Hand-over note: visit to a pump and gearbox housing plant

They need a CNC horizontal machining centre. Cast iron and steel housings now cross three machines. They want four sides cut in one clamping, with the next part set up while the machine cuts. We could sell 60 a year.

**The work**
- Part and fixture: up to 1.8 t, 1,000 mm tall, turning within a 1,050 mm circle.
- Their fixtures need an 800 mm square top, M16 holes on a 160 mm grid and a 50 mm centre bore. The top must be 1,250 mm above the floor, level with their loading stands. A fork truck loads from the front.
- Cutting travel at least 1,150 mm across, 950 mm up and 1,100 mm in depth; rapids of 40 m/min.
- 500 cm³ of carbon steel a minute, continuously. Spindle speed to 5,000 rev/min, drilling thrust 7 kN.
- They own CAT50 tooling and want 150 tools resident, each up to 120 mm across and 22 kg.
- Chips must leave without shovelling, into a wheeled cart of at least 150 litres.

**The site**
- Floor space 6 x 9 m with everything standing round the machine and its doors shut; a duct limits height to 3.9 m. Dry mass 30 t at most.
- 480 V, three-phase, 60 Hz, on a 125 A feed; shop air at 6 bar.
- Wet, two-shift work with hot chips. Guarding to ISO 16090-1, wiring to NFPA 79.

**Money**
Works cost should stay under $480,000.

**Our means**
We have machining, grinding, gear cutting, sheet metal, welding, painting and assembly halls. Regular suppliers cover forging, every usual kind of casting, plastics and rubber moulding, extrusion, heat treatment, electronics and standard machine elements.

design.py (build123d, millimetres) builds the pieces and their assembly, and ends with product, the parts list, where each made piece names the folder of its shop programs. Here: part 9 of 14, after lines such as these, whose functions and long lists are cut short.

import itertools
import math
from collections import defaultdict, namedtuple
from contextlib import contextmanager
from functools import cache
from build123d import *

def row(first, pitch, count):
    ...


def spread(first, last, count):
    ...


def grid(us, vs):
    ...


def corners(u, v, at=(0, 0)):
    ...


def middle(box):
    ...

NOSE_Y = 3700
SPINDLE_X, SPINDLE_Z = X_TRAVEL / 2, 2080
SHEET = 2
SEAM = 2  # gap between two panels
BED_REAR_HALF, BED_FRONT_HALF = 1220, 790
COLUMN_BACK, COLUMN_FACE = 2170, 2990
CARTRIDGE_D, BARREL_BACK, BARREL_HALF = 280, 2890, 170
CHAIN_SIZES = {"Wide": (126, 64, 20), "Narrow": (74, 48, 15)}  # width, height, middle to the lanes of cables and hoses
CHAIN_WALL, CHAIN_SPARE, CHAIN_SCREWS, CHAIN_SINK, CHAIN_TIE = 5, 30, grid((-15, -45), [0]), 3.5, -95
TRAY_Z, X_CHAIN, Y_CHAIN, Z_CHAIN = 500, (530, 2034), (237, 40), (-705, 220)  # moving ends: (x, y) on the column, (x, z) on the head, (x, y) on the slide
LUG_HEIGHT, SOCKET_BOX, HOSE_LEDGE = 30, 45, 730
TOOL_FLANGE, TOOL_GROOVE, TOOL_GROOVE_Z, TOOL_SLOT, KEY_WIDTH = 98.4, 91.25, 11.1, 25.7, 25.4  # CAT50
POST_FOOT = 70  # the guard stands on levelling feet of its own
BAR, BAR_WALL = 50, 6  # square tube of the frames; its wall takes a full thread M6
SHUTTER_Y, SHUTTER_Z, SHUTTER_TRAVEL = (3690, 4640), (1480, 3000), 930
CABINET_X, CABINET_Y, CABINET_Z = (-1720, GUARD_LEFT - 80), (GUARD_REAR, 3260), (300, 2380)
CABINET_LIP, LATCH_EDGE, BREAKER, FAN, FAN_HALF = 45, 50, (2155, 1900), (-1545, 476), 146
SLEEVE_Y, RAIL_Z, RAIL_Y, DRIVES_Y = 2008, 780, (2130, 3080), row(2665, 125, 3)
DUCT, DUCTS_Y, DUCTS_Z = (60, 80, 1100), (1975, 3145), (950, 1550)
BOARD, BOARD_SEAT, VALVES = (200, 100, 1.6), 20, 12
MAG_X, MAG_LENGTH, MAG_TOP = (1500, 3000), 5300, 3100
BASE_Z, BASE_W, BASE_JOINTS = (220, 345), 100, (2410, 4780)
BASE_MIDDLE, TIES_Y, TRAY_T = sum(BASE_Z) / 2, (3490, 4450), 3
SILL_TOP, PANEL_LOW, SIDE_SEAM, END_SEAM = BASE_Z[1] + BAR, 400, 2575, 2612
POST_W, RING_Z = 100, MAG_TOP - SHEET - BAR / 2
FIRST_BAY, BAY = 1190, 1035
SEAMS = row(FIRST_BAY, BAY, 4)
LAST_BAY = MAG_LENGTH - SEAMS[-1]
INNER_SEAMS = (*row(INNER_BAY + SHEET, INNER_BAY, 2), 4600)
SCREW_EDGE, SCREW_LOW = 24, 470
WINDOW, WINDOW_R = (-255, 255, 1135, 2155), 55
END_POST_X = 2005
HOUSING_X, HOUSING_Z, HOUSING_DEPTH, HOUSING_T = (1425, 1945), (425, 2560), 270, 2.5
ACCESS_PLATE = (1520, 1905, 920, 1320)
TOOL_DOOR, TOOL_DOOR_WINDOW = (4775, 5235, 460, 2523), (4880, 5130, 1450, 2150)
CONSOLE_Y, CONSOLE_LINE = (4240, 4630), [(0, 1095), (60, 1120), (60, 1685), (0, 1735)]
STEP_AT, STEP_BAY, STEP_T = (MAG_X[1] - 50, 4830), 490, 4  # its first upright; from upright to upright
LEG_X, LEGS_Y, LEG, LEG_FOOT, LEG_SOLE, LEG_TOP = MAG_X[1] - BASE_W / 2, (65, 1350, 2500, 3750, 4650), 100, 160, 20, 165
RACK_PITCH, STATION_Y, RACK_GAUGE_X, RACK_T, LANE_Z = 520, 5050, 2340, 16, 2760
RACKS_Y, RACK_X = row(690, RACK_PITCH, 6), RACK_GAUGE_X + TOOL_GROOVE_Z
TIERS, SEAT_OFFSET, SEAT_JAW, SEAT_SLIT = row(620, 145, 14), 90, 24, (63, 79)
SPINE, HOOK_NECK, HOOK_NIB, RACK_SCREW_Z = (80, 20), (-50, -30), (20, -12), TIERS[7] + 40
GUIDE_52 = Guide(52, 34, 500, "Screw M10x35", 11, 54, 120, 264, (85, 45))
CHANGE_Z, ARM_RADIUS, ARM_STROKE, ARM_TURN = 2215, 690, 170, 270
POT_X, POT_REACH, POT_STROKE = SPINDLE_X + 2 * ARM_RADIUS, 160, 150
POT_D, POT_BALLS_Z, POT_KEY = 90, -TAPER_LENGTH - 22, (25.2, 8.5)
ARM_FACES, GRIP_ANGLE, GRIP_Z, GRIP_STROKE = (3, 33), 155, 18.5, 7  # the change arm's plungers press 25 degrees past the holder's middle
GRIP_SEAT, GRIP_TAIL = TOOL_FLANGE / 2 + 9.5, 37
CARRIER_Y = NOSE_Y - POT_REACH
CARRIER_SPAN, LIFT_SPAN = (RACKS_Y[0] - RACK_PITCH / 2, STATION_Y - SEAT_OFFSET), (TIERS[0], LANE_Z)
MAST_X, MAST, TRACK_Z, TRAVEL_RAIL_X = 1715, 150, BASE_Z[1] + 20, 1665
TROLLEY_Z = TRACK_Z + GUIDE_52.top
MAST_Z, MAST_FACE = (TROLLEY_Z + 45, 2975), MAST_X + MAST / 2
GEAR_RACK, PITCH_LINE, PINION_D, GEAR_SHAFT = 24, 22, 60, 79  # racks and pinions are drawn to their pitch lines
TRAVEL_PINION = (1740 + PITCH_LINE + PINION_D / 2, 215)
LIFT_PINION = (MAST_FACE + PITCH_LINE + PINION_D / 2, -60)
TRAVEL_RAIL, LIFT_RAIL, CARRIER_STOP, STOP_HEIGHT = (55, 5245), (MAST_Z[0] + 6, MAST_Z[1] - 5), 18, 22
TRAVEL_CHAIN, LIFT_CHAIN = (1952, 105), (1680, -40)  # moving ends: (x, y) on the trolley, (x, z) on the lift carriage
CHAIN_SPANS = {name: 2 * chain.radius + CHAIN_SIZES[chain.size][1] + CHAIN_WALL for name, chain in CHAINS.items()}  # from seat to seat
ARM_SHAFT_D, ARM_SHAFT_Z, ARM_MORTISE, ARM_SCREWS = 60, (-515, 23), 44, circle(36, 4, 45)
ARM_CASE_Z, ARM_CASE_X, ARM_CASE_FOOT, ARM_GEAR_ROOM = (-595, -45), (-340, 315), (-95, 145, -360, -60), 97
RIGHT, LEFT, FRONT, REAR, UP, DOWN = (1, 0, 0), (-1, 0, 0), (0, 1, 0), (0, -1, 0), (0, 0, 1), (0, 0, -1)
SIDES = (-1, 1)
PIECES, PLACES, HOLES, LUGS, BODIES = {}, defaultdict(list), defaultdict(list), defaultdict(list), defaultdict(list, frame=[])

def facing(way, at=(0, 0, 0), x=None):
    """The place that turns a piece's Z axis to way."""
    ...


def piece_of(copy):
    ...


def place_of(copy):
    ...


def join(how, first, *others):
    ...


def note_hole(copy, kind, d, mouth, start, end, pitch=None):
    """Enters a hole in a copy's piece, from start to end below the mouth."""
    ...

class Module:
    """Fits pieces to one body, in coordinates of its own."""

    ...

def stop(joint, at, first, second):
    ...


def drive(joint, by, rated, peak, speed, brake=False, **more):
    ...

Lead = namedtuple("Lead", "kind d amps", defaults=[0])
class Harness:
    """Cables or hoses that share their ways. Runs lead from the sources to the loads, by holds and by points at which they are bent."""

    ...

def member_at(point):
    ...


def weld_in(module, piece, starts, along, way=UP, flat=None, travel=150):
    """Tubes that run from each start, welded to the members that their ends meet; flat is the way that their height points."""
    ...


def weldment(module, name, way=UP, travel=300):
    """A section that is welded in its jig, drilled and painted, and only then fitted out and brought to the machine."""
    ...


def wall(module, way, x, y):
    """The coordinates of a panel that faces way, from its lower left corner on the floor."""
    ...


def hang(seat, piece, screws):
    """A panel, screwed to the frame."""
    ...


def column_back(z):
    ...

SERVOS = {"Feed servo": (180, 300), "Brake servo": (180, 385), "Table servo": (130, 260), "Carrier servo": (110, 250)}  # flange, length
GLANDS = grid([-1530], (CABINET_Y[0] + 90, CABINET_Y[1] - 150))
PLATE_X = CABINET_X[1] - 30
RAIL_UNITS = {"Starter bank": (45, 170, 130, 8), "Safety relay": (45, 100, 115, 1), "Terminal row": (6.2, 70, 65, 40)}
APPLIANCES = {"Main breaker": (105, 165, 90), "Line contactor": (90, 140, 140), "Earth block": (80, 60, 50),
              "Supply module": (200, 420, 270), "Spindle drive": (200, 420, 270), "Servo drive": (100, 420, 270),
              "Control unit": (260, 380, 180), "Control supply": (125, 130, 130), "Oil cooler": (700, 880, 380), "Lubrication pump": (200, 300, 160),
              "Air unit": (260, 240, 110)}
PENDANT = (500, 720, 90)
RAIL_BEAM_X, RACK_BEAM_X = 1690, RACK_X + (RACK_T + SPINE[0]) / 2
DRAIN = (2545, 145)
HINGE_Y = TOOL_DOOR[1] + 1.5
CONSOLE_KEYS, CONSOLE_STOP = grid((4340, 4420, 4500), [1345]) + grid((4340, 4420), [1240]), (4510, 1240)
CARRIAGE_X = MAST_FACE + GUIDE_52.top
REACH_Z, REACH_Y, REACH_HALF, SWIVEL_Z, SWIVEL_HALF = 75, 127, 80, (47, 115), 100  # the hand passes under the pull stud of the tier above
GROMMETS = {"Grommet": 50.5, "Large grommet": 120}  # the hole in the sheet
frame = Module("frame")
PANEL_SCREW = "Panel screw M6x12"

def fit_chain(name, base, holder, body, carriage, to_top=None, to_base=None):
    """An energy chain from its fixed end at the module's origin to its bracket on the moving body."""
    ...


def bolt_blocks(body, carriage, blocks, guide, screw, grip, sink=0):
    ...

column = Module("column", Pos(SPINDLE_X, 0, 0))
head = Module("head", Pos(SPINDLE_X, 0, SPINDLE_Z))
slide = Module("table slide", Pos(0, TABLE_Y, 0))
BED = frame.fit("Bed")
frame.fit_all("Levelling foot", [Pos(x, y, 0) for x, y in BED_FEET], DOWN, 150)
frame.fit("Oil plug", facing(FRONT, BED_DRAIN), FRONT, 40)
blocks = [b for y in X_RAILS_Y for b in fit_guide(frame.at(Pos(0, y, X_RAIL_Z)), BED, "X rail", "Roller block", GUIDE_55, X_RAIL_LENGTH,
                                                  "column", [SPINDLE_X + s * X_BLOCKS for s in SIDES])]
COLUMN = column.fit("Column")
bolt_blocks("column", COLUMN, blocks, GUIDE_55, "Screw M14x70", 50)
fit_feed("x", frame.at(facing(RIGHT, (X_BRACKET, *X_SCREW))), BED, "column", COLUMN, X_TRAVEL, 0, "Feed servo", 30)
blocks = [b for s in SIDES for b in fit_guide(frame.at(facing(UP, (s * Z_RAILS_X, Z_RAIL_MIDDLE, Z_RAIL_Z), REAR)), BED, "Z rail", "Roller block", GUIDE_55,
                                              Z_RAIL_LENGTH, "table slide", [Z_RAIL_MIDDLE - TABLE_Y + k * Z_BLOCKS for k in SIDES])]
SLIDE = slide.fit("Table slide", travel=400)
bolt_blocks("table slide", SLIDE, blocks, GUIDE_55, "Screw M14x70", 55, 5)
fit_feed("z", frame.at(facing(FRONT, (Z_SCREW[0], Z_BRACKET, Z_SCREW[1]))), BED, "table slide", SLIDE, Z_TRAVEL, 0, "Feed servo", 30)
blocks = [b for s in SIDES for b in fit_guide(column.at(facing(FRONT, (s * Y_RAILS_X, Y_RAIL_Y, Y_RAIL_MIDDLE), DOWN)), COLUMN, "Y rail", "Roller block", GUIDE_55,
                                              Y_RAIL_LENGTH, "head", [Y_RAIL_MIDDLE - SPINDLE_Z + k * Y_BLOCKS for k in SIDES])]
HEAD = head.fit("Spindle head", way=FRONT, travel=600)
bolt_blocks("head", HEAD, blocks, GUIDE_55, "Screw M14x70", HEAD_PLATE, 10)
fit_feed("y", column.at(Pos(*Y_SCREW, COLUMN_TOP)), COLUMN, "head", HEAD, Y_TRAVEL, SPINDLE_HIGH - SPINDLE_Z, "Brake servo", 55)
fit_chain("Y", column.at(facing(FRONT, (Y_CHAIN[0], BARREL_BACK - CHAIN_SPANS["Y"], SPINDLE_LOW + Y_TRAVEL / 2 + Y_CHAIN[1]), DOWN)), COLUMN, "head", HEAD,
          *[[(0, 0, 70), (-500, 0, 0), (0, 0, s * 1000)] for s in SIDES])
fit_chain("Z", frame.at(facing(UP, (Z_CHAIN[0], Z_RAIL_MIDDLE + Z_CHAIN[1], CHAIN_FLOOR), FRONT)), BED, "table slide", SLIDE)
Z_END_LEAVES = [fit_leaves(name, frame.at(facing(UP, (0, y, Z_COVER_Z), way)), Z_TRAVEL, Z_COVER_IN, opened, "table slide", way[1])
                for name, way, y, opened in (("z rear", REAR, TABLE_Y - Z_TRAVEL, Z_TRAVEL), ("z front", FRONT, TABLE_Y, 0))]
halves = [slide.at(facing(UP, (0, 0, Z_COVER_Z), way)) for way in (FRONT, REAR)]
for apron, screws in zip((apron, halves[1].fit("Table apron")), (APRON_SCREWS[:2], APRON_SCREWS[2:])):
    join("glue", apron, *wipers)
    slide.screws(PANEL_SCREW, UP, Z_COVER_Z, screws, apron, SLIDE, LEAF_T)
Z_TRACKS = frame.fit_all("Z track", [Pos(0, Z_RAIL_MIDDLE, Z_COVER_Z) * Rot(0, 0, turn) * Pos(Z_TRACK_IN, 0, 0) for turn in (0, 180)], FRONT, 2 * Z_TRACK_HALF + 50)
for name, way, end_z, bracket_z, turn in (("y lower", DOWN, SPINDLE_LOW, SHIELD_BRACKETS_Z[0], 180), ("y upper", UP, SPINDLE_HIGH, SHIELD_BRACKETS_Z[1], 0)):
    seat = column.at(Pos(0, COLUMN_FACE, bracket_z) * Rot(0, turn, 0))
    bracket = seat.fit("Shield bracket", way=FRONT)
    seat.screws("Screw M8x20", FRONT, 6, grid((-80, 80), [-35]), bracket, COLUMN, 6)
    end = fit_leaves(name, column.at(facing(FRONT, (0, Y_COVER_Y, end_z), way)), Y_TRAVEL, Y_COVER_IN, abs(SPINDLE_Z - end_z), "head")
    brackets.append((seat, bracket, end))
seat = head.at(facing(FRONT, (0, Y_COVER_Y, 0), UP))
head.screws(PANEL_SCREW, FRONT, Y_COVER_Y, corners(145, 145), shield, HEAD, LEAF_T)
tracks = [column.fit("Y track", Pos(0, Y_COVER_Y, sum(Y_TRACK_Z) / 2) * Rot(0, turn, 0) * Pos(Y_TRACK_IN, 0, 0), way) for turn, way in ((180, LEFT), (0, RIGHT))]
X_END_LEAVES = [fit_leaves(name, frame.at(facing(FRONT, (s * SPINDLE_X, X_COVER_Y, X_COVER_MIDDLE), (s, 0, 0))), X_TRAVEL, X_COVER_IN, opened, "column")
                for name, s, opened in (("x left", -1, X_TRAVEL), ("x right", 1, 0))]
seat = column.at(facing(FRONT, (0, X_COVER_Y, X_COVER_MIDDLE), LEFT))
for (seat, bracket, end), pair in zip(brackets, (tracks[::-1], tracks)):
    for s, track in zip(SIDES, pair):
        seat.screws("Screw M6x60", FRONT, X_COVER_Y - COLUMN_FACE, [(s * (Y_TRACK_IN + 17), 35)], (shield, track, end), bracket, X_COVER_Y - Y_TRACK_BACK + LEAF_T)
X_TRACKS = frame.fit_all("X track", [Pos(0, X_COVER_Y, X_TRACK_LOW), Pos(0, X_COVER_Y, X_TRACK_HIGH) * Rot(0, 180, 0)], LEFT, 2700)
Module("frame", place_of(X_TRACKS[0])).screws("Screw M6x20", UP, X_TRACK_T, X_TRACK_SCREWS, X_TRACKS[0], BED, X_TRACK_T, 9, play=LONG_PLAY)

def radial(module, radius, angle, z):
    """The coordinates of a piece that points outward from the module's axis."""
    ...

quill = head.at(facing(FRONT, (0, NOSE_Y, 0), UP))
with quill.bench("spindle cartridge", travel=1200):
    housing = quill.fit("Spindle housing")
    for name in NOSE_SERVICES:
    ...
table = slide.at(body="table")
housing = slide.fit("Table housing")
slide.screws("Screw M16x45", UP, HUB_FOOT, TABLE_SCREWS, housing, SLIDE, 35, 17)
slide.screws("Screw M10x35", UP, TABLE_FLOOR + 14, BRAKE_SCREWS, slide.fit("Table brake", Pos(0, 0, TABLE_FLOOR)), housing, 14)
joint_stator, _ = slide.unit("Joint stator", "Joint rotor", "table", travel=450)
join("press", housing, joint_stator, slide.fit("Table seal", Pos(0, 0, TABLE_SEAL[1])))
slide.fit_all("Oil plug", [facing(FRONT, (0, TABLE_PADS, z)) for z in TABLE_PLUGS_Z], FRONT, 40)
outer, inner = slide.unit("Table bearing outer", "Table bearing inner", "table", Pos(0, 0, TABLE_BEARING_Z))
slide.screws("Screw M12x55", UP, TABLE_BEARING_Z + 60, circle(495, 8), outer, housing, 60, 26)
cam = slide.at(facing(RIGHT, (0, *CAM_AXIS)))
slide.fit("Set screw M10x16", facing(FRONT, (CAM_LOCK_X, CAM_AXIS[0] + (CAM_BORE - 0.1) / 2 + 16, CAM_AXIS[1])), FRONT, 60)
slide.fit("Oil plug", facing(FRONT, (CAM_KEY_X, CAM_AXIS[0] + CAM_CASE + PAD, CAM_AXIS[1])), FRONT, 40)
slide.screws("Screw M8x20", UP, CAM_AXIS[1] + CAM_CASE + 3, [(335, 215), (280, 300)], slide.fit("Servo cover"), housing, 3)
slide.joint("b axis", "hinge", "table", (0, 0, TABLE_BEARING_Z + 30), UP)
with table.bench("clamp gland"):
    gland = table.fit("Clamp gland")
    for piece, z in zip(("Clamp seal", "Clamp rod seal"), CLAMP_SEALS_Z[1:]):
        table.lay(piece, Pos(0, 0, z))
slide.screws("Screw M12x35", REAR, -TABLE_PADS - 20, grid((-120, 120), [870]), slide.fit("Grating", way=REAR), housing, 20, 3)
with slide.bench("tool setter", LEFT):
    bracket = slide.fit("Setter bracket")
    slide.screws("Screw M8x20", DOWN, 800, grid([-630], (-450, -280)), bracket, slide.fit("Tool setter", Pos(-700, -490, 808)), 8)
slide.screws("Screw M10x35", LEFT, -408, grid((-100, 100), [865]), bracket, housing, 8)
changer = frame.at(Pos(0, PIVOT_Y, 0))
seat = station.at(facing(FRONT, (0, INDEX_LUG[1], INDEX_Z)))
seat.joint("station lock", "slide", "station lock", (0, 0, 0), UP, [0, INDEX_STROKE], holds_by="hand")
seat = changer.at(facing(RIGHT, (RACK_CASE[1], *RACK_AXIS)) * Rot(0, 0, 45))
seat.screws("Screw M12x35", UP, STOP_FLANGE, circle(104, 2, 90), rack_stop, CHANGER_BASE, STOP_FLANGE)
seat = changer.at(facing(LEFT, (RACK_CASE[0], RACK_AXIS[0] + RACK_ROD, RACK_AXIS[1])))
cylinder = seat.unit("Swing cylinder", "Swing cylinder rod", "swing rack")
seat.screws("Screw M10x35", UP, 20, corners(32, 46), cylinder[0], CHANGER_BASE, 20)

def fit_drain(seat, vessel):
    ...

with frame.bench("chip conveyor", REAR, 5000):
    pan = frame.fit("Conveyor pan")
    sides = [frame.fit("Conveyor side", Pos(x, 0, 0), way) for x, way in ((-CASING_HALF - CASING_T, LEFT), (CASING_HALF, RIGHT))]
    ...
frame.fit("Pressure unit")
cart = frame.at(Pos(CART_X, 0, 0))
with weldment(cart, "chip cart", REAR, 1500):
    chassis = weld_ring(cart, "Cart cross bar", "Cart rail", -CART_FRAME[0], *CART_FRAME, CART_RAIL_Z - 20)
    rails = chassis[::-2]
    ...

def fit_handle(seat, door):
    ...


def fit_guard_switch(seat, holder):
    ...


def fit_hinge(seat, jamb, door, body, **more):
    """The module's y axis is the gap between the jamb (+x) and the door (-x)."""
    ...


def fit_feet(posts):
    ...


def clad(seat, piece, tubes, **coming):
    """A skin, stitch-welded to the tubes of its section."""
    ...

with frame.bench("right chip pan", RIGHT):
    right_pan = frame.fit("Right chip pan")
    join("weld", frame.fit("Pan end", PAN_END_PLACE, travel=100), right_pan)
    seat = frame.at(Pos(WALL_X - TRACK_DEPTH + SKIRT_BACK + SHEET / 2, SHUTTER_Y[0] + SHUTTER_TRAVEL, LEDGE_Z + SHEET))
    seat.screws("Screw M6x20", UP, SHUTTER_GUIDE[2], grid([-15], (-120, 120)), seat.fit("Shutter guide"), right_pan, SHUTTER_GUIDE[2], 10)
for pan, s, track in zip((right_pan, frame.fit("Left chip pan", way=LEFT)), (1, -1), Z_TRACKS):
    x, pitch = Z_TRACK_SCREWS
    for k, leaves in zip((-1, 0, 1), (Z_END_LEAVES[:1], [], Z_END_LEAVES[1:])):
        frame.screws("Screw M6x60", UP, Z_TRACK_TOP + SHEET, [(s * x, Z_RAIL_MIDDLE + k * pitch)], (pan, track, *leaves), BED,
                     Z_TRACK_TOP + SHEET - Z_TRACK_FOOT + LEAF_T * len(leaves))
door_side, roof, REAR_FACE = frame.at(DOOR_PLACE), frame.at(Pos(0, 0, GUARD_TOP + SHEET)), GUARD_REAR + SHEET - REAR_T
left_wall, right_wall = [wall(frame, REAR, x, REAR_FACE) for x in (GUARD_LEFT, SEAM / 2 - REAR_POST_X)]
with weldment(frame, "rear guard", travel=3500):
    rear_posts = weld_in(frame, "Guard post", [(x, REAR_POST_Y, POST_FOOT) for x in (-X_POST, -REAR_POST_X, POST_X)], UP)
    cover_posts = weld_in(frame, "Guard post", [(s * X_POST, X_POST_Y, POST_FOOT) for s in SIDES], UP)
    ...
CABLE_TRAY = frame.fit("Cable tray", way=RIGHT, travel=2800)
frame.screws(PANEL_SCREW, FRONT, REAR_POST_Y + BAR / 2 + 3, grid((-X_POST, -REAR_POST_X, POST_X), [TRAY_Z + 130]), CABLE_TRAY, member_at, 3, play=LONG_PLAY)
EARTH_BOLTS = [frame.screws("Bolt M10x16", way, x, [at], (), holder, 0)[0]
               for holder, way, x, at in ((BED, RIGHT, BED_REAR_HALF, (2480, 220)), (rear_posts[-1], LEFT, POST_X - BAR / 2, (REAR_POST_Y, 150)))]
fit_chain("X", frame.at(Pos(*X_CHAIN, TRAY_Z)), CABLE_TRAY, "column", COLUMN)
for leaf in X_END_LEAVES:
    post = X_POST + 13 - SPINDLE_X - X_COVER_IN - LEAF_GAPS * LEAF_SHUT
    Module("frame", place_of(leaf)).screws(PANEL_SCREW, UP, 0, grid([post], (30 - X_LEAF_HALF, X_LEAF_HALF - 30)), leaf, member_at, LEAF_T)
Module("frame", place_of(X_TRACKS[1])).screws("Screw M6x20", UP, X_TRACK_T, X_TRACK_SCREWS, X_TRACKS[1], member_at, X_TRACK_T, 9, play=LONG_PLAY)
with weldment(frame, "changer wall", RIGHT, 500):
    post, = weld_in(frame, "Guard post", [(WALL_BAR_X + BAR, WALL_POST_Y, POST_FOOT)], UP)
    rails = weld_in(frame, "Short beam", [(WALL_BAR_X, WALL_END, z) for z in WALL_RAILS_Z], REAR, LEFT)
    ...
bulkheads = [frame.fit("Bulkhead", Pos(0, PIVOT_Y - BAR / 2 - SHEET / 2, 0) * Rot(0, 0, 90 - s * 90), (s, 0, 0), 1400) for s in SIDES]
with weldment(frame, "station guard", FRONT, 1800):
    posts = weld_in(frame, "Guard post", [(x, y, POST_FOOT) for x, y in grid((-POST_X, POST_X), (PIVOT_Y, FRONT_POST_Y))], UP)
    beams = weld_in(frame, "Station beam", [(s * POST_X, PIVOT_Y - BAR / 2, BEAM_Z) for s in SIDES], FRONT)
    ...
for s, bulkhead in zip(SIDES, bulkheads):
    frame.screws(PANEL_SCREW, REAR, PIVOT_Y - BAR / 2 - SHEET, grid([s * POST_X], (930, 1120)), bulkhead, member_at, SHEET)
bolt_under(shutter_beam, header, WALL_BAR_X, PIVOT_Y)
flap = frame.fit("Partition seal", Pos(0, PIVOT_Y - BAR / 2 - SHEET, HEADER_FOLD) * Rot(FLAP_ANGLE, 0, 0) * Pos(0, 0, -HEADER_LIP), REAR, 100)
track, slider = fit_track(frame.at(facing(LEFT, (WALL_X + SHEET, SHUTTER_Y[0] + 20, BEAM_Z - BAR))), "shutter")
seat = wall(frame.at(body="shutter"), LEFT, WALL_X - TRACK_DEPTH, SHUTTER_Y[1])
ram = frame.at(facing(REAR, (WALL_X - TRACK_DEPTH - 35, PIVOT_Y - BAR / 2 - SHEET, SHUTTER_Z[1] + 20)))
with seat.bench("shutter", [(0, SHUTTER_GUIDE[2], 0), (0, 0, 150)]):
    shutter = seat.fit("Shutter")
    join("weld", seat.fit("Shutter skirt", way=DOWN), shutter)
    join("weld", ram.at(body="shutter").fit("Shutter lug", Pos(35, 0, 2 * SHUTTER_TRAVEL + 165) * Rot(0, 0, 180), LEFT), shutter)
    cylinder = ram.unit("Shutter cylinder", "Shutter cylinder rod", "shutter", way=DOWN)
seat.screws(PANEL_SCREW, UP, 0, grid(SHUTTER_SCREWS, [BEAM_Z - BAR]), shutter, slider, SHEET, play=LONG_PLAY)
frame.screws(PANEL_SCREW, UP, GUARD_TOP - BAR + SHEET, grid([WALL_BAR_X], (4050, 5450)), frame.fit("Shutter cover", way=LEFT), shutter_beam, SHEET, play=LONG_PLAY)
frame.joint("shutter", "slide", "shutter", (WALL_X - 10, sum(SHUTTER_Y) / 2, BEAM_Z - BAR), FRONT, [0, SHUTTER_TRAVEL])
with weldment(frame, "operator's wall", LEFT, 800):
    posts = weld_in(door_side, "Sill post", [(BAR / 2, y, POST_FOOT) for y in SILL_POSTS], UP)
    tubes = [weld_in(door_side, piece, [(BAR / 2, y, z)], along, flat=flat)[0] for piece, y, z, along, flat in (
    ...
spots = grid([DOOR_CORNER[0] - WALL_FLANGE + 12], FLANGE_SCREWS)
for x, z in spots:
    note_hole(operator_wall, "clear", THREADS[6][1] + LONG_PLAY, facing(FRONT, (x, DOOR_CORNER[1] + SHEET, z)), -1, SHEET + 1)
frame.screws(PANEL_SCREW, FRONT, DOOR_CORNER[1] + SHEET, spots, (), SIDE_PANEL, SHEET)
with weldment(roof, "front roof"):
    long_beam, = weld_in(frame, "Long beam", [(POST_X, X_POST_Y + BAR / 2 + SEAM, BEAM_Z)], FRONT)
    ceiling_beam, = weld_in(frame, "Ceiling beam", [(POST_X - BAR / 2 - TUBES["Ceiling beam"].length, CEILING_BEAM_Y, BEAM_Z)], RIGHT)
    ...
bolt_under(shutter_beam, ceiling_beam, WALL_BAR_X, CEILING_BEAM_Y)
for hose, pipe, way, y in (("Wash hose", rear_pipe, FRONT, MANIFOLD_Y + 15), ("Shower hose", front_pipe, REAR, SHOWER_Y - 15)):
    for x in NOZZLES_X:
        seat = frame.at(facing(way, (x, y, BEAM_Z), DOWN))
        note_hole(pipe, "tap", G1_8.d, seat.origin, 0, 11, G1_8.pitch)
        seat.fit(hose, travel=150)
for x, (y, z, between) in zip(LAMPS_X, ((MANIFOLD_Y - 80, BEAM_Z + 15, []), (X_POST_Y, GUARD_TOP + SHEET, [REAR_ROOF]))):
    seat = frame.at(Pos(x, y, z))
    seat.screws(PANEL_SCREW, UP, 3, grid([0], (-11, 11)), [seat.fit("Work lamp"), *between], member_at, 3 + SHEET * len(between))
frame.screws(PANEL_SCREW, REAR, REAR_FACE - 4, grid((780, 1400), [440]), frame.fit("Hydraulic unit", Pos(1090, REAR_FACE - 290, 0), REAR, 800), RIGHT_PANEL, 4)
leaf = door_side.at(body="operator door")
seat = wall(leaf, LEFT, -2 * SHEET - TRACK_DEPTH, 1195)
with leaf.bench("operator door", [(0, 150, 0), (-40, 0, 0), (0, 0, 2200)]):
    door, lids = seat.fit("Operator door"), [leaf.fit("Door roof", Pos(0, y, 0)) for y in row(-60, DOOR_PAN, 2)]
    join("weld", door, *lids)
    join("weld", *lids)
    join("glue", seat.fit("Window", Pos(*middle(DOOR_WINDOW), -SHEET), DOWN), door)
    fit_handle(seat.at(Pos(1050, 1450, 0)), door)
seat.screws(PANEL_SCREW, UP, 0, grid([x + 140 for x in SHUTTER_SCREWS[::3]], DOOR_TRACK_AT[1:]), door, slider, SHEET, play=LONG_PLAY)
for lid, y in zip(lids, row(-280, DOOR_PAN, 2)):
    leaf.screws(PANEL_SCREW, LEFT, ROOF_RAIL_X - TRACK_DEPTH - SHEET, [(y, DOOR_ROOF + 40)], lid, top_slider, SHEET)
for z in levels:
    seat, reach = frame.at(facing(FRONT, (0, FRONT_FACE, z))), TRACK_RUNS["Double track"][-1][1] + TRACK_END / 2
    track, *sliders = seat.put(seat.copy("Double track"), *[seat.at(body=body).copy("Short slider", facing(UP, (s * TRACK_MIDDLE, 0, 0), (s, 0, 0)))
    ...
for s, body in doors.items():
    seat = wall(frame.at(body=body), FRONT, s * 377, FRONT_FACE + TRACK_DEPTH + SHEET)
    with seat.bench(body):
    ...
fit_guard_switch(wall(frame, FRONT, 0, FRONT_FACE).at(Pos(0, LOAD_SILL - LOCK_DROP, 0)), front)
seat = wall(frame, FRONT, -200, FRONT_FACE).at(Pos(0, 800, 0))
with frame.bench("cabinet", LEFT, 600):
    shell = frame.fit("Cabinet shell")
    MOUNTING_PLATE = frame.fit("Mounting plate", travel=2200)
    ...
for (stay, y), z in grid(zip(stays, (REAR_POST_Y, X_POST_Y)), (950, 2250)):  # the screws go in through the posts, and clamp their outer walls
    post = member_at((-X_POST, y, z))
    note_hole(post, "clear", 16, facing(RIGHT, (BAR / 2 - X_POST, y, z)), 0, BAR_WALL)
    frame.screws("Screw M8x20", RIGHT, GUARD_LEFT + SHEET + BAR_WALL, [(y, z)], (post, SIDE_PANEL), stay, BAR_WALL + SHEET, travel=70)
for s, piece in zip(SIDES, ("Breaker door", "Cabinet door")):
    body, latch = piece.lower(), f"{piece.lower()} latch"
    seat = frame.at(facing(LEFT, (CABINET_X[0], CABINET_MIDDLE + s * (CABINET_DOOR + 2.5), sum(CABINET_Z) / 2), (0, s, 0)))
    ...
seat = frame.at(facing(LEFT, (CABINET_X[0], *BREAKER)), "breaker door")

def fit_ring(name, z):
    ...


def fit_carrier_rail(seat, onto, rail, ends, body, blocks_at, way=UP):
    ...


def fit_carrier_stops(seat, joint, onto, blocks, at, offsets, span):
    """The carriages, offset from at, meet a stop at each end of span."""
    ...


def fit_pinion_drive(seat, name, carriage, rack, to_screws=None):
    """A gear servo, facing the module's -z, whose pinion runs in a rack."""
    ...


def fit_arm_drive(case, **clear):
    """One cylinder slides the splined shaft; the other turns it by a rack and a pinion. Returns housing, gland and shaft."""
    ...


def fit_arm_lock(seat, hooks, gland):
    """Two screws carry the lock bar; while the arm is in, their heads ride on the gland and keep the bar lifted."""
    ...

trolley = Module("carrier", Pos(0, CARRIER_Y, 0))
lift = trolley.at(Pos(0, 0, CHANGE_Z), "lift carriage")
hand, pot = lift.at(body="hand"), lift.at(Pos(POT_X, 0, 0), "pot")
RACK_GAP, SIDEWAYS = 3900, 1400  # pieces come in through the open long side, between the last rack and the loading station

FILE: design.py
with weldment(frame, "tool magazine", RIGHT, 1200):
    # Base
    near, far, rear, front = MAG_X[0] + BASE_W / 2, LEG_X, BASE_W / 2, MAG_LENGTH - BASE_W / 2
    rim = [weld_in(frame, piece, [(x, y, BASE_MIDDLE)], along)[0] for piece, x, y, along in (
        ("Base end", near, rear, RIGHT), ("Base rear side", far, rear, FRONT), ("Base middle side", far, BASE_JOINTS[0], FRONT),
        ("Base front side", far, BASE_JOINTS[1], FRONT), ("Base end", far, front, LEFT), ("Base inner side", near, front, REAR))]
    runners = weld_in(frame, "Base runner", [(x, BASE_W, BASE_MIDDLE) for x in (RAIL_BEAM_X, RACK_BEAM_X)], FRONT)
    for piece, x in (("Base inner tie", RAIL_BEAM_X), ("Base outer tie", RACK_BEAM_X)):
        weld_in(frame, piece, [(x + BASE_W / 2, y, BASE_MIDDLE) for y in LEGS_Y[1:4:2]], RIGHT)
    tie_flanges = frame.fit_all("Tie flange", [Pos(BED_FRONT_HALF, y, 0) for y in TIES_Y])
    for flange, tie in zip(tie_flanges, weld_in(frame, "Bed tie", [(BED_FRONT_HALF + 15, y, BASE_MIDDLE) for y in TIES_Y], RIGHT)):
        join("weld", flange, tie)
    stand, = weld_in(frame, "Changer stand", [(1375, TIES_Y[0], BASE_Z[1])], UP)
    changer_seat = frame.at(Pos(SPINDLE_X + ARM_RADIUS, NOSE_Y, CHANGE_Z))
    stand_top = changer_seat.fit("Stand plate")
    join("weld", stand_top, stand)
    track_bar, tray = frame.fit("Track bar"), frame.fit("Drip tray", Pos(0, 0, BASE_Z[1]))
    spout = frame.fit("Drain spout", facing(REAR, (*DRAIN, 10), UP), DOWN, 400)
    join("weld", track_bar, runners[0])
    join("weld", tray, runners[1], spout)
    join("weld", spout, frame.fit("Spout floor", Pos(*DRAIN, 7), DOWN))
    fit_drain(frame.at(facing(RIGHT, (DRAIN[0] + 50, DRAIN[1], 85))), spout)
    spines = frame.fit_all("Rack spine", [Pos(0, y, 0) for y in (*RACKS_Y, STATION_Y)])
    join("weld", runners[1], *spines)

    # Frame
    for sill, beam in zip(fit_ring("Sill", SILL_TOP - BAR / 2), (rim[0], rim[2], rim[4], rim[5])):
        join("weld", sill, beam)
    inner_x, outer_x, corner = MAG_X[0] + SHEET + BAR / 2, MAG_X[1] - SHEET - BAR / 2, SHEET + POST_W / 2
    corner_posts = weld_in(frame, "Magazine post", [(x, y, SILL_TOP) for x, y in grid((inner_x, outer_x), (corner, MAG_LENGTH - corner))], UP)
    inner_posts = [corner_posts[0], *weld_in(frame, "Magazine post", [(inner_x, y, SILL_TOP) for y in INNER_SEAMS], UP), corner_posts[1]]
    weld_in(frame, "Magazine post", [(outer_x, y, SILL_TOP) for y in SEAMS], UP)
    weld_in(frame, "Magazine post", [(END_POST_X, SHEET + BAR / 2, SILL_TOP)], UP, flat=FRONT)
    for piece, starts in (("First bay rail", [corner]), ("Bay rail", SEAMS[:-1]), ("Last bay rail", SEAMS[-1:])):
        weld_in(frame, piece, [(outer_x, y + POST_W / 2, SIDE_SEAM) for y in starts], FRONT, flat=RIGHT)
    weld_in(frame, "Tool door post", [(outer_x, TOOL_DOOR[0] + 12 - POST_W / 2, SILL_TOP)], UP, RIGHT)
    weld_in(frame, "End rail", [(END_POST_X + POST_W / 2, SHEET + BAR / 2, z) for z in (2465, END_SEAM)], RIGHT, REAR, REAR)
    ring_members = fit_ring("Ring", RING_Z)
    roof_ties = weld_in(frame, "Roof tie", [(inner_x + BAR / 2, y, RING_Z) for y in spread(0, MAG_LENGTH, 5)[1:-1]], RIGHT)
    join("weld", frame.fit("Guide bar", Pos(MAST_X, 0, RING_Z - BAR / 2), REAR, MAG_LENGTH + 100), *ring_members[::2], *roof_ties)
    for spine in spines:
        join("weld", spine, member_at((outer_x, place_of(spine).position.Y, SIDE_SEAM)))

    # Far end, inner wall and roof
    join("weld", wall(frame, FRONT, MAG_X[1] - SHEET, MAG_LENGTH).fit("Magazine roof", Pos(0, PANEL_LOW + 1, 0)), *corner_posts[1::2])
    for piece, end, first, last in (*[("Inner panel", INNER_SEAMS[k], k, k + 1) for k in range(2)], ("Inner front panel", MAG_LENGTH, 2, 4)):
        join("weld", wall(frame, LEFT, MAG_X[0], end - SEAM / 2).fit(piece, way=FRONT, travel=MAG_TOP), *inner_posts[first:last + 1])
    for y in (SHEET + 0.5, MAG_LENGTH / 2 + 0.5):
        join("weld", frame.fit("Magazine roof", Pos(MAG_X[0] + SHEET + 0.5, y, MAG_TOP)), *ring_members[1::2])
    for x, y in grid([LEG_X], LEGS_Y) + grid([RAIL_BEAM_X], spread(160, MAG_LENGTH - 200, 3)) + [(RACK_BEAM_X, LEGS_Y[2])]:
        note_hole(member_at((x, y, BASE_Z[0] + 1)), "tap", 12, facing(DOWN, (x, y, BASE_Z[0])), 0, 10)
        frame.fit("Jack screw", Pos(x, y, BASE_Z[0]), DOWN)
        frame.fit("Leg", Pos(x, y, 0), DOWN)

    # The frame is now drilled and painted. The carrier goes in: rail, trolley and mast through its open end, lift carriage, reach slide and swivelling pot through its open long side
    seat, offsets = frame.at(facing(UP, (TRAVEL_RAIL_X, MAG_LENGTH, TRACK_Z), REAR)), (-135, 135)
    inward = [(0, 0, 100), (MAG_LENGTH + 100, 0, 0)]
    blocks = fit_carrier_rail(seat, track_bar, "Travel rail", (TRAVEL_RAIL[0], MAG_LENGTH / 2), "carrier", [MAG_LENGTH - CARRIER_Y - y for y in offsets], inward)[::-1]
    fit_carrier_rail(seat, track_bar, "Travel rail", (MAG_LENGTH / 2, TRAVEL_RAIL[1]), "carrier", [], inward)
    fit_carrier_stops(frame.at(facing(UP, (TRAVEL_RAIL_X, 0, TRACK_Z), FRONT)), "carrier travel", track_bar, blocks, CARRIER_Y, offsets, CARRIER_SPAN)
    travel_rack = frame.fit("Travel rack", way=[seat.way(move) for move in inward])
    frame.screws("Screw M6x20", UP, TRACK_Z + GEAR_RACK, grid([1749], row(370, 800, 7)), travel_rack, track_bar, GEAR_RACK, 14, travel=150)
    with trolley.bench("trolley", [(0, 0, 100), (-45, 0, 0), (0, -CARRIER_Y - 400, 0)]):
        trolley_plate, chain_arm = trolley.fit("Trolley"), trolley.fit("Travel chain arm", way=RIGHT)
        join("weld", chain_arm, trolley_plate)
    bolt_blocks("carrier", trolley_plate, blocks, GUIDE_52, "Screw M10x35", 25, 11)
    with trolley.bench("mast", REAR, CARRIER_Y + 300):
        mast = trolley.fit("Mast", facing(RIGHT, (MAST_X, 0, MAST_Z[0]), UP))
        foot, cap = trolley.fit("Mast foot", way=DOWN), trolley.fit("Mast cap")
        join("weld", mast, foot, cap)
        seat = trolley.at(facing(RIGHT, (MAST_FACE, 22, 0), UP))
        blocks = fit_carrier_rail(seat, mast, "Lift rail", LIFT_RAIL, "lift carriage", [CHANGE_Z - 6])
        fit_carrier_stops(seat, "carrier lift", mast, blocks, CHANGE_Z, [-6], LIFT_SPAN)
        lift_rack = trolley.fit("Lift rack", way=REAR)
        trolley.screws("Screw M6x20", RIGHT, MAST_FACE + PITCH_LINE, grid([-54], row(550, 750, 4)), lift_rack, mast, PITCH_LINE, 12)
        for s in SIDES:
            seat = trolley.at(Pos(MAST_X + s * 30.1, 0, MAST_Z[1] + 15))
            note_hole(cap, "tap", 18, seat.origin, 0, 15, 1.5)
            seat.fit("Guide roller")
    for x, out in ((-93, (0, -CARRIER_Y - 300, 0)), (100, (SIDEWAYS, 0, 0))):
        trolley.screws("Screw M12x35", UP, MAST_Z[0], grid([MAST_X + x], (-80, 80)), foot, trolley_plate, 20, path=[(0, 0, 40), out])
    fit_pinion_drive(trolley.at(Pos(*TRAVEL_PINION, TROLLEY_Z + 25) * Rot(0, 0, 180)), "carrier travel", trolley_plate, travel_rack, [(0, 0, 400), (-SIDEWAYS, 0, 0)])
    fit_chain("Travel", frame.at(facing(UP, (TRAVEL_CHAIN[0], sum(CARRIER_SPAN) / 2 + TRAVEL_CHAIN[1], BASE_Z[1] + TRAY_T), REAR)), tray, "carrier", chain_arm,
              [(0, 0, 70), (0, -SIDEWAYS, 0)], [(0, 0, 150), (0, SIDEWAYS, 0)])
    with lift.bench("lift carriage", [(300, 0, 0), (0, RACK_GAP - CARRIER_Y, 0), (SIDEWAYS, 0, 0)]):
        carriage, motor_cheek, cylinder_cheek = lift.fit("Lift carriage"), lift.fit("Motor cheek", way=REAR), lift.fit("Cylinder cheek", way=FRONT)
        chain_arm = lift.fit("Lift chain arm", way=LEFT)
        join("weld", carriage, motor_cheek, cylinder_cheek)
        join("weld", chain_arm, motor_cheek)
    bolt_blocks("lift carriage", carriage, blocks, GUIDE_52, "Screw M10x35", 20)
    fit_pinion_drive(lift.at(facing(REAR, (LIFT_PINION[0], -121, LIFT_PINION[1]), UP)), "carrier lift", motor_cheek, lift_rack)
    fit_chain("Lift", trolley.at(facing(REAR, (LIFT_CHAIN[0], -MAST / 2, sum(LIFT_SPAN) / 2 + LIFT_CHAIN[1]), DOWN)), mast, "lift carriage", chain_arm,
              [(0, 0, 70), (400, 0, 0), (0, 0, -CARRIER_Y)])
    cylinder = lift.unit("Reach cylinder", "Reach rods", "hand", way=FRONT)
    lift.screws("Screw M6x60", FRONT, 154, corners(80, REACH_HALF - 7, (1805, REACH_Z)), cylinder[0], cylinder_cheek, 54, 6)
    with hand.bench("hand", RIGHT):
        bracket = hand.fit("Hand bracket")
        swivel = hand.unit("Swivel actuator", "Swivel shaft", "pot", Pos(POT_X, 0, 0), DOWN)
        hand.screws("Screw M10x35", UP, SWIVEL_Z[1] + 10, grid([POT_X], (-60, 60)), bracket, swivel[0], 10)
        seat = pot.at(facing(FRONT, (0, POT_REACH, 0), UP))
        POT = seat.fit("Tool pot", way=LEFT)
        seat.fit("Set screw M10x16", facing(DOWN, (0, 0, -POT_REACH - 29)), DOWN, 20)
        for angle in (90, 270):
            radial(seat, 14.5, angle, POT_BALLS_Z).fit("Ball plunger", travel=35)
    hand.screws("Screw M8x20", RIGHT, 1960, grid([REACH_Y], (REACH_Z - 22, REACH_Z + 20)), bracket, cylinder[1], 10)

    # Racks, with a tool in one seat
    for spine, y in zip(spines, (*RACKS_Y, STATION_Y)):
        upright = frame.at(Pos(RACK_X, y, 0))
        rack = upright.fit("Rack plate" if y in RACKS_Y else "Station rack plate",
                           way=[(0, 0, HOOK_NIB[1] - HOOK_NECK[1] + 1), (-60, 0, 0), (0, RACK_GAP - y, 0), (0, 0, -100), (SIDEWAYS, 0, 0)])
        # A screw's head, tight on the steel, stands in the plate and keeps it from lifting off its hooks.
        note_hole(rack, "clear", 13.5, upright.origin * facing(LEFT, (-RACK_T / 2, 0, RACK_SCREW_Z)), 0, RACK_T)
        upright.screws("Screw M8x20", LEFT, RACK_T / 2, [(0, RACK_SCREW_Z)], (), spine, 0, travel=45)
    join("snap", frame.fit("Tool holder", facing(RIGHT, (RACK_X - TOOL_GROOVE_Z, RACKS_Y[1] - SEAT_OFFSET, TIERS[7]), UP), REAR, 150), "Rack plate-2")

    # Tool changer
    seat = changer_seat.at(facing(FRONT, x=UP))
    with changer_seat.bench("arm drive", LEFT, 400):
        arm_housing, arm_gland, arm_shaft = fit_arm_drive(seat, after={"shutter": SHUTTER_TRAVEL, "x axis": -SPINDLE_X})
    changer_seat.screws("Screw M16x45", DOWN, ARM_CASE_X[0] - 20, corners(95, 120, middle(ARM_CASE_FOOT)), stand_top, arm_housing, 20)
    seat = seat.at(body="change arm")
    with seat.bench("change arm"):
        hooks = seat.fit("Change arm")
        for turn, name in ((0, "upper plunger"), (180, "lower plunger")):
            grip = radial(seat.at(Rot(0, 0, turn) * Pos(ARM_RADIUS, 0, 0)), GRIP_SEAT, GRIP_ANGLE, GRIP_Z)
            sleeve, pin = grip.unit("Plunger body", "Plunger pin", name, travel=40)
            grip.joint(name, "slide", name, (0, 0, 0), UP, [0, GRIP_STROKE], holds_by=[sleeve, pin])
            for at in (0, GRIP_STROKE):
                stop(name, at, pin, sleeve)
        fit_arm_lock(seat, hooks, arm_gland)
    seat.screws("Screw M10x35", UP, ARM_FACES[1], ARM_SCREWS, hooks, arm_shaft, ARM_FACES[1] - ARM_SHAFT_Z[1])

    # End wall with its housing
    END_LEVELS = spread(SCREW_LOW, END_SEAM - SCREW_EDGE + 2, 6)
    end_wall = wall(frame, REAR, 0, 0)
    with end_wall.bench("end housing"):
        back, housing = end_wall.fit("Housing panel"), end_wall.fit("End housing")
        join("weld", housing, back, *end_wall.fit_all("Housing cap", [Pos(0, z, 0) for z in (HOUSING_Z[0], HOUSING_Z[1] - HOUSING_T)]))
    end_wall.screws(PANEL_SCREW, UP, 0, grid([END_POST_X - SCREW_EDGE], END_LEVELS) + [(inner_x, END_LEVELS[-1])], back, member_at, SHEET)
    x0, x1, z0, z1 = ACCESS_PLATE
    end_wall.screws(PANEL_SCREW, UP, HOUSING_DEPTH + HOUSING_T, grid((x0 + 14, x1 - 14), (z0 + 14, z1 - 14)),
                    end_wall.fit("Access plate", Pos(0, 0, HOUSING_DEPTH)), housing, HOUSING_T)
    for piece, left, screws in (
            ("End panel", END_POST_X + SEAM / 2, grid((END_POST_X + SCREW_EDGE, outer_x), END_LEVELS) + [(2490, END_LEVELS[-1])] + grid((2300, 2700), [2465])),
            ("End top panel", MAG_X[0], grid((1625, 2000, 2500, 2875), [RING_Z]) + grid((inner_x, outer_x), [3000])
             + grid((inner_x, END_POST_X - SCREW_EDGE, 2490, outer_x), [END_SEAM + SCREW_EDGE]))):
        hang(end_wall.at(Pos(left, 0, 0)), piece, [(x - left, z) for x, z in screws])
    end_wall.screws("Bolt M10x16", UP, 0, [(LEG_X + 10, 305)], (), member_at, 0)  # earth terminal
for flange, y in zip(tie_flanges, TIES_Y):
    frame.screws("Screw M16x45", RIGHT, BED_FRONT_HALF + 15, grid((y - 82, y + 82), [BASE_MIDDLE]), flange, BED, 15)

# The long wall, with the console, goes on when the carrier is wired.
console = frame.at(Pos(MAG_X[1], 0, 0))
SIDE_LEVELS, TOP_LEVELS = spread(SCREW_LOW, SIDE_SEAM - 20, 6), spread(SIDE_SEAM + 20, RING_Z + 6, 3)

for start, bay, lower, upper in ((0, FIRST_BAY, "First window panel", "First top panel"), *[(y, BAY, "Window panel", "Top panel") for y in SEAMS[:-1]],
                                 (SEAMS[-1], LAST_BAY, "Door panel", "Last top panel")):
    seat, glazed = wall(frame, RIGHT, MAG_X[1], start + SEAM / 2), lower != "Door panel"
    edges, centre = (SCREW_EDGE - SEAM / 2, bay - SCREW_EDGE - SEAM / 2), (bay - SEAM) / 2 if glazed else 255
    with seat.bench(f"{lower} {len(PLACES[lower]) + 1}".lower(), travel=35):
        door_panel = seat.fit(lower)
        if glazed:
            join("glue", seat.fit("Window", Pos(centre, middle(WINDOW)[1], -SHEET), DOWN), door_panel)
        else:
            face = clad(console, "Console face", [door_panel], way=RIGHT)
            for piece, places in (("Console display", [(4445, 1530)]), ("Push button", CONSOLE_KEYS), ("Emergency stop", [CONSOLE_STOP])):
                join("clamp", face, *console.fit_all(piece, [facing(RIGHT, (CONSOLE_LINE[1][0], *at)) for at in places], RIGHT))
    spots = [(y, z) for y, z in grid(edges, SIDE_LEVELS) if glazed or start + y > CONSOLE_Y[1] or not CONSOLE_LINE[0][1] < z < CONSOLE_LINE[-1][1]]
    seat.screws(PANEL_SCREW, UP, 0, spots + [(centre, SIDE_LEVELS[-1])], door_panel, member_at, SHEET)
    hang(seat, upper, grid(edges, TOP_LEVELS) + grid([centre], TOP_LEVELS[::2]))

# Tool door
seat = wall(frame, RIGHT, MAG_X[1], HINGE_Y)
leaf, lock = seat.at(body="tool door"), wall(frame, FRONT, MAG_X[1] - 40, TOOL_DOOR[0] + 12).at(Pos(0, 920, 0))
fit_guard_switch(lock, member_at)
with leaf.bench("tool door"):
    door = leaf.fit("Tool door")
    join("weld", lock.at(body="tool door").fit("Door tongue", way=RIGHT), door)
    join("glue", leaf.fit("Tool door window", Pos(middle(TOOL_DOOR_WINDOW)[0] - HINGE_Y, middle(TOOL_DOOR_WINDOW)[1], -SHEET), DOWN), door)
    fit_handle(leaf.at(Pos(TOOL_DOOR[0] + 55 - HINGE_Y, 1140, 0)), door)
fit_hinge(seat.at(Pos(0, middle(TOOL_DOOR)[1], 0)), door_panel, door, "tool door")

# Step at the magazine's far end
seat, spots = frame.at(Pos(*STEP_AT, 0)), [*grid([0], row(0, STEP_BAY, 3)), (-STEP_BAY, 2 * STEP_BAY)]
with weldment(seat, "step", RIGHT, 700):
    step = seat.fit("Step")
    uprights = weld_in(seat, "Step upright", [(x, y, POST_FOOT) for x, y in spots], UP, DOWN)
    join("weld", step, *uprights)
    weld_in(seat, "Step rail", [(0, y + BAR / 2, POST_FOOT + BAR / 2) for y in (0, STEP_BAY)], FRONT, DOWN)
    weld_in(seat, "Step rail", [(-BAR / 2, 2 * STEP_BAY, POST_FOOT + BAR / 2)], LEFT, DOWN)
    fit_feet(uprights[1:])
frame.screws("Screw M8x20", DOWN, BASE_Z[0] - STEP_T, grid((2520, 2850), [MAG_LENGTH - BASE_W / 2]), step, member_at, STEP_T)

frame.joint("carrier travel", "slide", "carrier", (TRAVEL_RAIL_X, CARRIER_Y, TROLLEY_Z), FRONT, [y - CARRIER_Y for y in CARRIER_SPAN])
trolley.joint("carrier lift", "slide", "lift carriage", (CARRIAGE_X, 22, CHANGE_Z), UP, [z - CHANGE_Z for z in LIFT_SPAN])
lift.joint("carrier reach", "slide", "hand", (1850, REACH_Y, REACH_Z), RIGHT, [0, POT_STROKE])
hand.joint("pot swivel", "hinge", "pot", (POT_X, 0, 100), DOWN, [0, 90])
for at in (0, POT_STROKE):
    stop("carrier reach", at, *cylinder)
drive("carrier reach", cylinder, 520, 620, 400)
drive("pot swivel", swivel, 20, 24, 120)


SPINDLE_LEAD, FEED_LEAD, SERVO_LEAD = Lead("4x10 screened robot cable", 17.5, 33), Lead("4x4 screened robot cable", 13, 18), Lead("4x1.5 screened robot cable",
                                                                                                                                  9.5, 8)
ENCODER_LEAD, CONTROL_LEAD, SENSOR_LEAD = Lead("8x0.25 screened robot cable", 7, 0.3), Lead("8x0.34 robot cable", 6.5, 0.6), Lead("3x0.34 robot cable", 4.5, 1)
MOTOR_LEAD, BUS_LEAD, STOP_LEAD = Lead("4x1.5 cable", 8.5, 7), Lead("Cat6 cable", 6, 0.1), Lead("4x0.34 cable", 4.5, 1)
OIL_HOSE, WATER_HOSE, WASH_HOSE = Lead("black hydraulic hose", 13), Lead("black coolant hose", 13), Lead("black coolant hose", 20)
LOW_PRESSURE_HOSE, AIR_HOSE, OIL_LINE = Lead("black nylon hose", 9.5), Lead("PU air hose", 8), Lead("white nylon hose", 4)
FLOOD_HOSE = Lead("black nylon hose 12x10", 12)
PHASES, DC_LINK, CONTROL_VOLTS, EARTH = dict.fromkeys(("L1", "L2", "L3"), "black"), {"DC+": "brown", "DC-": "grey"}, {"+24V": "blue", "GND": "white"}, {"PE": "green-yellow"}
SHELF, SHELL, TERMINALS, STARTERS, CONTROL = "Cable shelf-1", "Cabinet shell-1", "Terminal row-1", "Starter bank-1", "Control unit-1"
DRIP_TRAY = "Drip tray-1"
TOP, BOTTOM = 1, -1


def edge(copy, side, u=0, depth=35):
    """The place and the way out of a terminal on a cased unit's top or bottom."""
    return (u, side * (APPLIANCES | RAIL_UNITS)[piece_of(copy)][1] / 2, depth), (0, side, 0)


def terminals(copy, side, u=0, depth=35, by="ferrule", pitch=6):
    return cabinet.end(copy, by, *edge(copy, side, u, depth), pitch)


def lying_in(copy):
    return {"dressed": True, "in": copy}


def fit_grommet(module, copy, at, up, piece="Grommet"):
    note_hole(copy, "clear", GROMMETS[piece], module.origin * facing(up, at), -1, 5)
    join("snap", module.lay(piece, facing(up, at)), copy)


def drive_leads(loom, copy, lane, hold, first=-1):
    """The motor terminals and the encoder sockets under a drive, taken from the side given first; their leads drop to the shelf."""
    y = place_of(copy).position.Y
    drop = loom.fork(((lane + PLATE_X - 170) / 2, y, 740), DOWN)
    loom.run(drop, (lane, y, TRAY_Z + 20), hold)
    return [loom.bank(copy, by, *edge(copy, BOTTOM, first * 20, depth), (-first * 40, 0, 0), drop) for by, depth in (("screw", 170), ("RJ45", 225))]


def feed_servo(loom, copy, line, banks, out, *via):
    """Power and encoder leads to the sockets that point outward (RIGHT) or toward the flange (DOWN)."""
    square, length = SERVOS[piece_of(copy)]
    x, z = (square / 2 + SOCKET_BOX, length - 85) if out == RIGHT else (square / 2 + SOCKET_BOX - 18, length - 110)
    for lead, bank, by, y in zip((line, ENCODER_LEAD), banks, ("M23 6" if line == FEED_LEAD else "M17 6", "M12 8"), (-16, 16)):
        loom.feed(lead, bank, *via, loom.end(copy, by, (x, y, z), out))


# In the cabinet: mains, DC link, drive bus and 24 V
cabinet = Harness("Cabinet", "Servo drive-3")
building = cabinet.special_end("building", by="open", at=(-2200, 1740, 3130), out=(0.65, 0.2, -0.7))
jacket = cabinet.special_end("jacket end", by="strip", at=(*GLANDS[0], CABINET_Z[1] - 60), along=DOWN)
cabinet.run(building, (-1780, 1880, 2720), (*GLANDS[0], CABINET_Z[1] + 130), cabinet.fork((*GLANDS[0], CABINET_Z[1] + 20), DOWN, by="Cable gland-1"), jacket)
cabinet.lay(Lead("4x50 cable", 31.4), building, jacket, [[net, str(pin), str(pin), colour, 90] for pin, (net, colour) in enumerate((PHASES | EARTH).items(), 1)])
earth_loop = [(-1650, 1990, 2200), cabinet.tie("Mounting plate-1", (PLATE_X, 2020, 2080), DOWN, LEFT)]  # the earth core lets go last
for copy, nets, skip, slack in (("Main breaker-1", PHASES, 0, []), ("Earth block-1", EARTH, len(PHASES), earth_loop)):
    cabinet.connect(jacket, cabinet.run(jacket, *slack, terminals(copy, TOP, by="screw", pitch=28), dressed=True), 50, 90, nets, skip)
for upper, lower, depth in (("Main breaker-1", "Line contactor-1", 35), ("Line contactor-1", "Supply module-1", 110)):
    start = terminals(upper, BOTTOM, 0, depth, "screw", 28)
    cabinet.connect(start, cabinet.run(start, terminals(lower, TOP, 0, depth, "screw", 28), dressed=True), 50, 70, PHASES)
modules = ["Supply module-1", "Spindle drive-1", "Servo drive-1", "Servo drive-2", "Servo drive-3"]
for first, second, amps in zip(modules, modules[1:], (70, 35, 18, 5)):
    start, bus = terminals(first, TOP, -25, 220, "screw", 14), terminals(first, TOP, -20, 130, "RJ45")
    cabinet.connect(start, cabinet.run(start, terminals(second, TOP, 25, 220, "screw", 14), dressed=True), 25, amps, DC_LINK)
    cabinet.lay(BUS_LEAD, bus, cabinet.run(bus, terminals(second, TOP, 15, 130, "RJ45")))
bus, display = terminals(CONTROL, BOTTOM, 20, 130, "RJ45"), terminals(CONTROL, BOTTOM, -90, 130, "D-sub 25")
cabinet.lay(BUS_LEAD, bus, cabinet.run(bus, terminals(modules[-1], TOP, -20, 130, "RJ45")))
swivel = cabinet.on(Module("frame", place_of("Pendant swivel-1")))
swivel.hole(SHELL, (0, PENDANT[1] / 2 + 13, 0), UP, 50)
cabinet.lay(Lead("12x0.5 screened cable", 9, 2), display, cabinet.run(display, (-1530, 3045, 1660), (-1670, 3110, 1660), (-1670, 3140, 1923),
                                                                      cabinet.end("Pendant swivel-1", "M17 12", (0, PENDANT[1] / 2 + 13, 0), DOWN)))

DUCT_X, (LOW_DUCT, HIGH_DUCT) = PLATE_X - 35, DUCTS_Z
DUCT_AT = {LOW_DUCT: "Wiring duct-1", HIGH_DUCT: "Wiring duct-2"}
rear_fork, front_fork = [cabinet.fork((DUCT_X, y, LOW_DUCT), FRONT) for y in (2350, 2860)]
high_fork, riser = cabinet.fork((DUCT_X, 3060, HIGH_DUCT), REAR), cabinet.fork((DUCT_X, DUCTS_Y[0], 1500), DOWN)
cabinet.run(riser, (DUCT_X, DUCTS_Y[0], LOW_DUCT), rear_fork, **lying_in("Wiring duct-3"))
cabinet.run(rear_fork, front_fork, **lying_in("Wiring duct-1"))
cabinet.run(front_fork, (DUCT_X, DUCTS_Y[1], LOW_DUCT), (DUCT_X, DUCTS_Y[1], HIGH_DUCT), high_fork, **lying_in("Wiring duct-4"))


def from_duct(fork, copy, y, by="ferrule"):
    """Terminals that face a duct, and the way to them through one of its slots."""
    unit, (_, fork_y, z) = place_of(copy).position, cabinet.holds[fork]["at"]
    return cabinet.run(fork, (DUCT_X, y, z), terminals(copy, TOP if unit.Z < z else BOTTOM, unit.Y - y, by=by),
                       **(lying_in(DUCT_AT[z]) if by == "ferrule" and abs(y - fork_y) > 150 else {}))


def to_riser(end, *points):
    cabinet.run(end, *points, riser, **lying_in("Wiring duct-3"))
    return end


def to_board(ref, y, length):
    return cabinet.run(front_fork, length, (DUCT_X, y, LOW_DUCT), (PLATE_X - 70, y, RAIL_Z + 60),
                       cabinet.special_end(f"board {ref}", board="Valve board-1", ref=ref))


cabinet.connect(to_riser(terminals("Main breaker-1", BOTTOM, depth=60, by="screw", pitch=28), *[(PLATE_X - 60, y, 1796) for y in (BREAKER[0], DUCTS_Y[0])]),
                from_duct(rear_fork, STARTERS, 2435), 10, 25, PHASES)
cabinet.connect(to_riser(terminals("Earth block-1", BOTTOM, by="screw"), *[(DUCT_X, y, 1750) for y in (2020, DUCTS_Y[0])]), from_duct(rear_fork, TERMINALS, 2635),
                16, 0, EARTH)
cabinet.connect(to_riser(cabinet.end("Line contactor-1", "ferrule", (45, 0, 35), RIGHT, 6), (DUCT_X, DUCTS_Y[0], 1703)),
                from_duct(rear_fork, "Safety relay-1", 2528), 1, 0.5,
                {"Coil+": "blue", "Coil-": "white"})
cabinet.connect(from_duct(front_fork, "Safety relay-1", 2548), from_duct(front_fork, TERMINALS, 2685), 1, 0.5,
                CONTROL_VOLTS | dict.fromkeys(("Stop 1", "Stop 2"), "orange"))
cabinet.connect(from_duct(rear_fork, STARTERS, 2185), from_duct(high_fork, "Control supply-1", 2635), 1.5, 1.2, PHASES)
cabinet.connect(from_duct(high_fork, "Control supply-1", 2735), from_duct(front_fork, TERMINALS, 2735), 4, 18, CONTROL_VOLTS)
cabinet.lay(Lead("37x0.25 cable", 11, 2), from_duct(high_fork, CONTROL, 2885, "D-sub 37"), from_duct(front_fork, TERMINALS, 2785, "spring"))
cabinet.connect(from_duct(front_fork, TERMINALS, 2825), to_board("J1", 3035, 330), 1.5, 8, CONTROL_VOLTS)
cabinet.lay(Lead("14x0.25 cable", 7), from_duct(high_fork, CONTROL, 2985, "D-sub 15"), to_board("J2", 2935, 225),
            [[f"IN{pin}" if pin <= VALVES else "GND", str(pin), str(pin), "blue", 0.05] for pin in range(1, VALVES + 3)])

# From the drives over the cable tray to the column
axes = Harness("Axes", "Z chain-1")
lane, tray_y = -1560, X_CHAIN[1] + CHAIN_SIZES["Wide"][2]
shelf_ties = [axes.tie(SHELF, (lane, y, TRAY_Z), REAR) for y in (2680, 2540, 2250)]
z_drive, x_drive, spindle_drive = [drive_leads(axes, copy, lane, hold) for copy, hold in zip(("Servo drive-2", "Servo drive-1", "Spindle drive-1"), shelf_ties)]
drop = axes.fork((PLATE_X - 25, 2620, 630), DOWN)
inputs = axes.bank(TERMINALS, "spring", *edge(TERMINALS, BOTTOM, 118, 25), (-8, 0, 0), drop)
axes.run(drop, (PLATE_X - 25, 2620, 560), (-1500, 2400, 540), shelf_ties[2])
entry = axes.run(*shelf_ties, (lane, tray_y, TRAY_Z + 25), axes.tie(CABLE_TRAY, (-1200, tray_y, TRAY_Z), RIGHT), axes.tie(CABLE_TRAY, (-780, tray_y, TRAY_Z), RIGHT))
hold = axes.through_chain("X", 1, entry, *[axes.tie(CABLE_TRAY, (x, tray_y, TRAY_Z), RIGHT) for x in (-400, 0, X_CHAIN[0] + CHAIN_TIE - 80)], ahead=80)


def up_the_column(loom, hold, x):
    """From the X chain up three lugs on the column's back."""
    lugs = [loom.lug(COLUMN, (x, column_back(z), z), UP, REAR, column_back(z) - COLUMN_BACK + LUG_HEIGHT) for z in (1290, 1680, 2070)]
    return loom.run(hold, (x, loom.holds[hold]["at"][1], TRAY_Z + CHAIN_SPANS["X"] - 27), *lugs)


loom, x = axes.on(column), Y_CHAIN[0] + CHAIN_SIZES["Wide"][2]
Y_RUN = BARREL_BACK - CHAIN_SPANS["Y"] + 25
top = up_the_column(loom, hold, x)
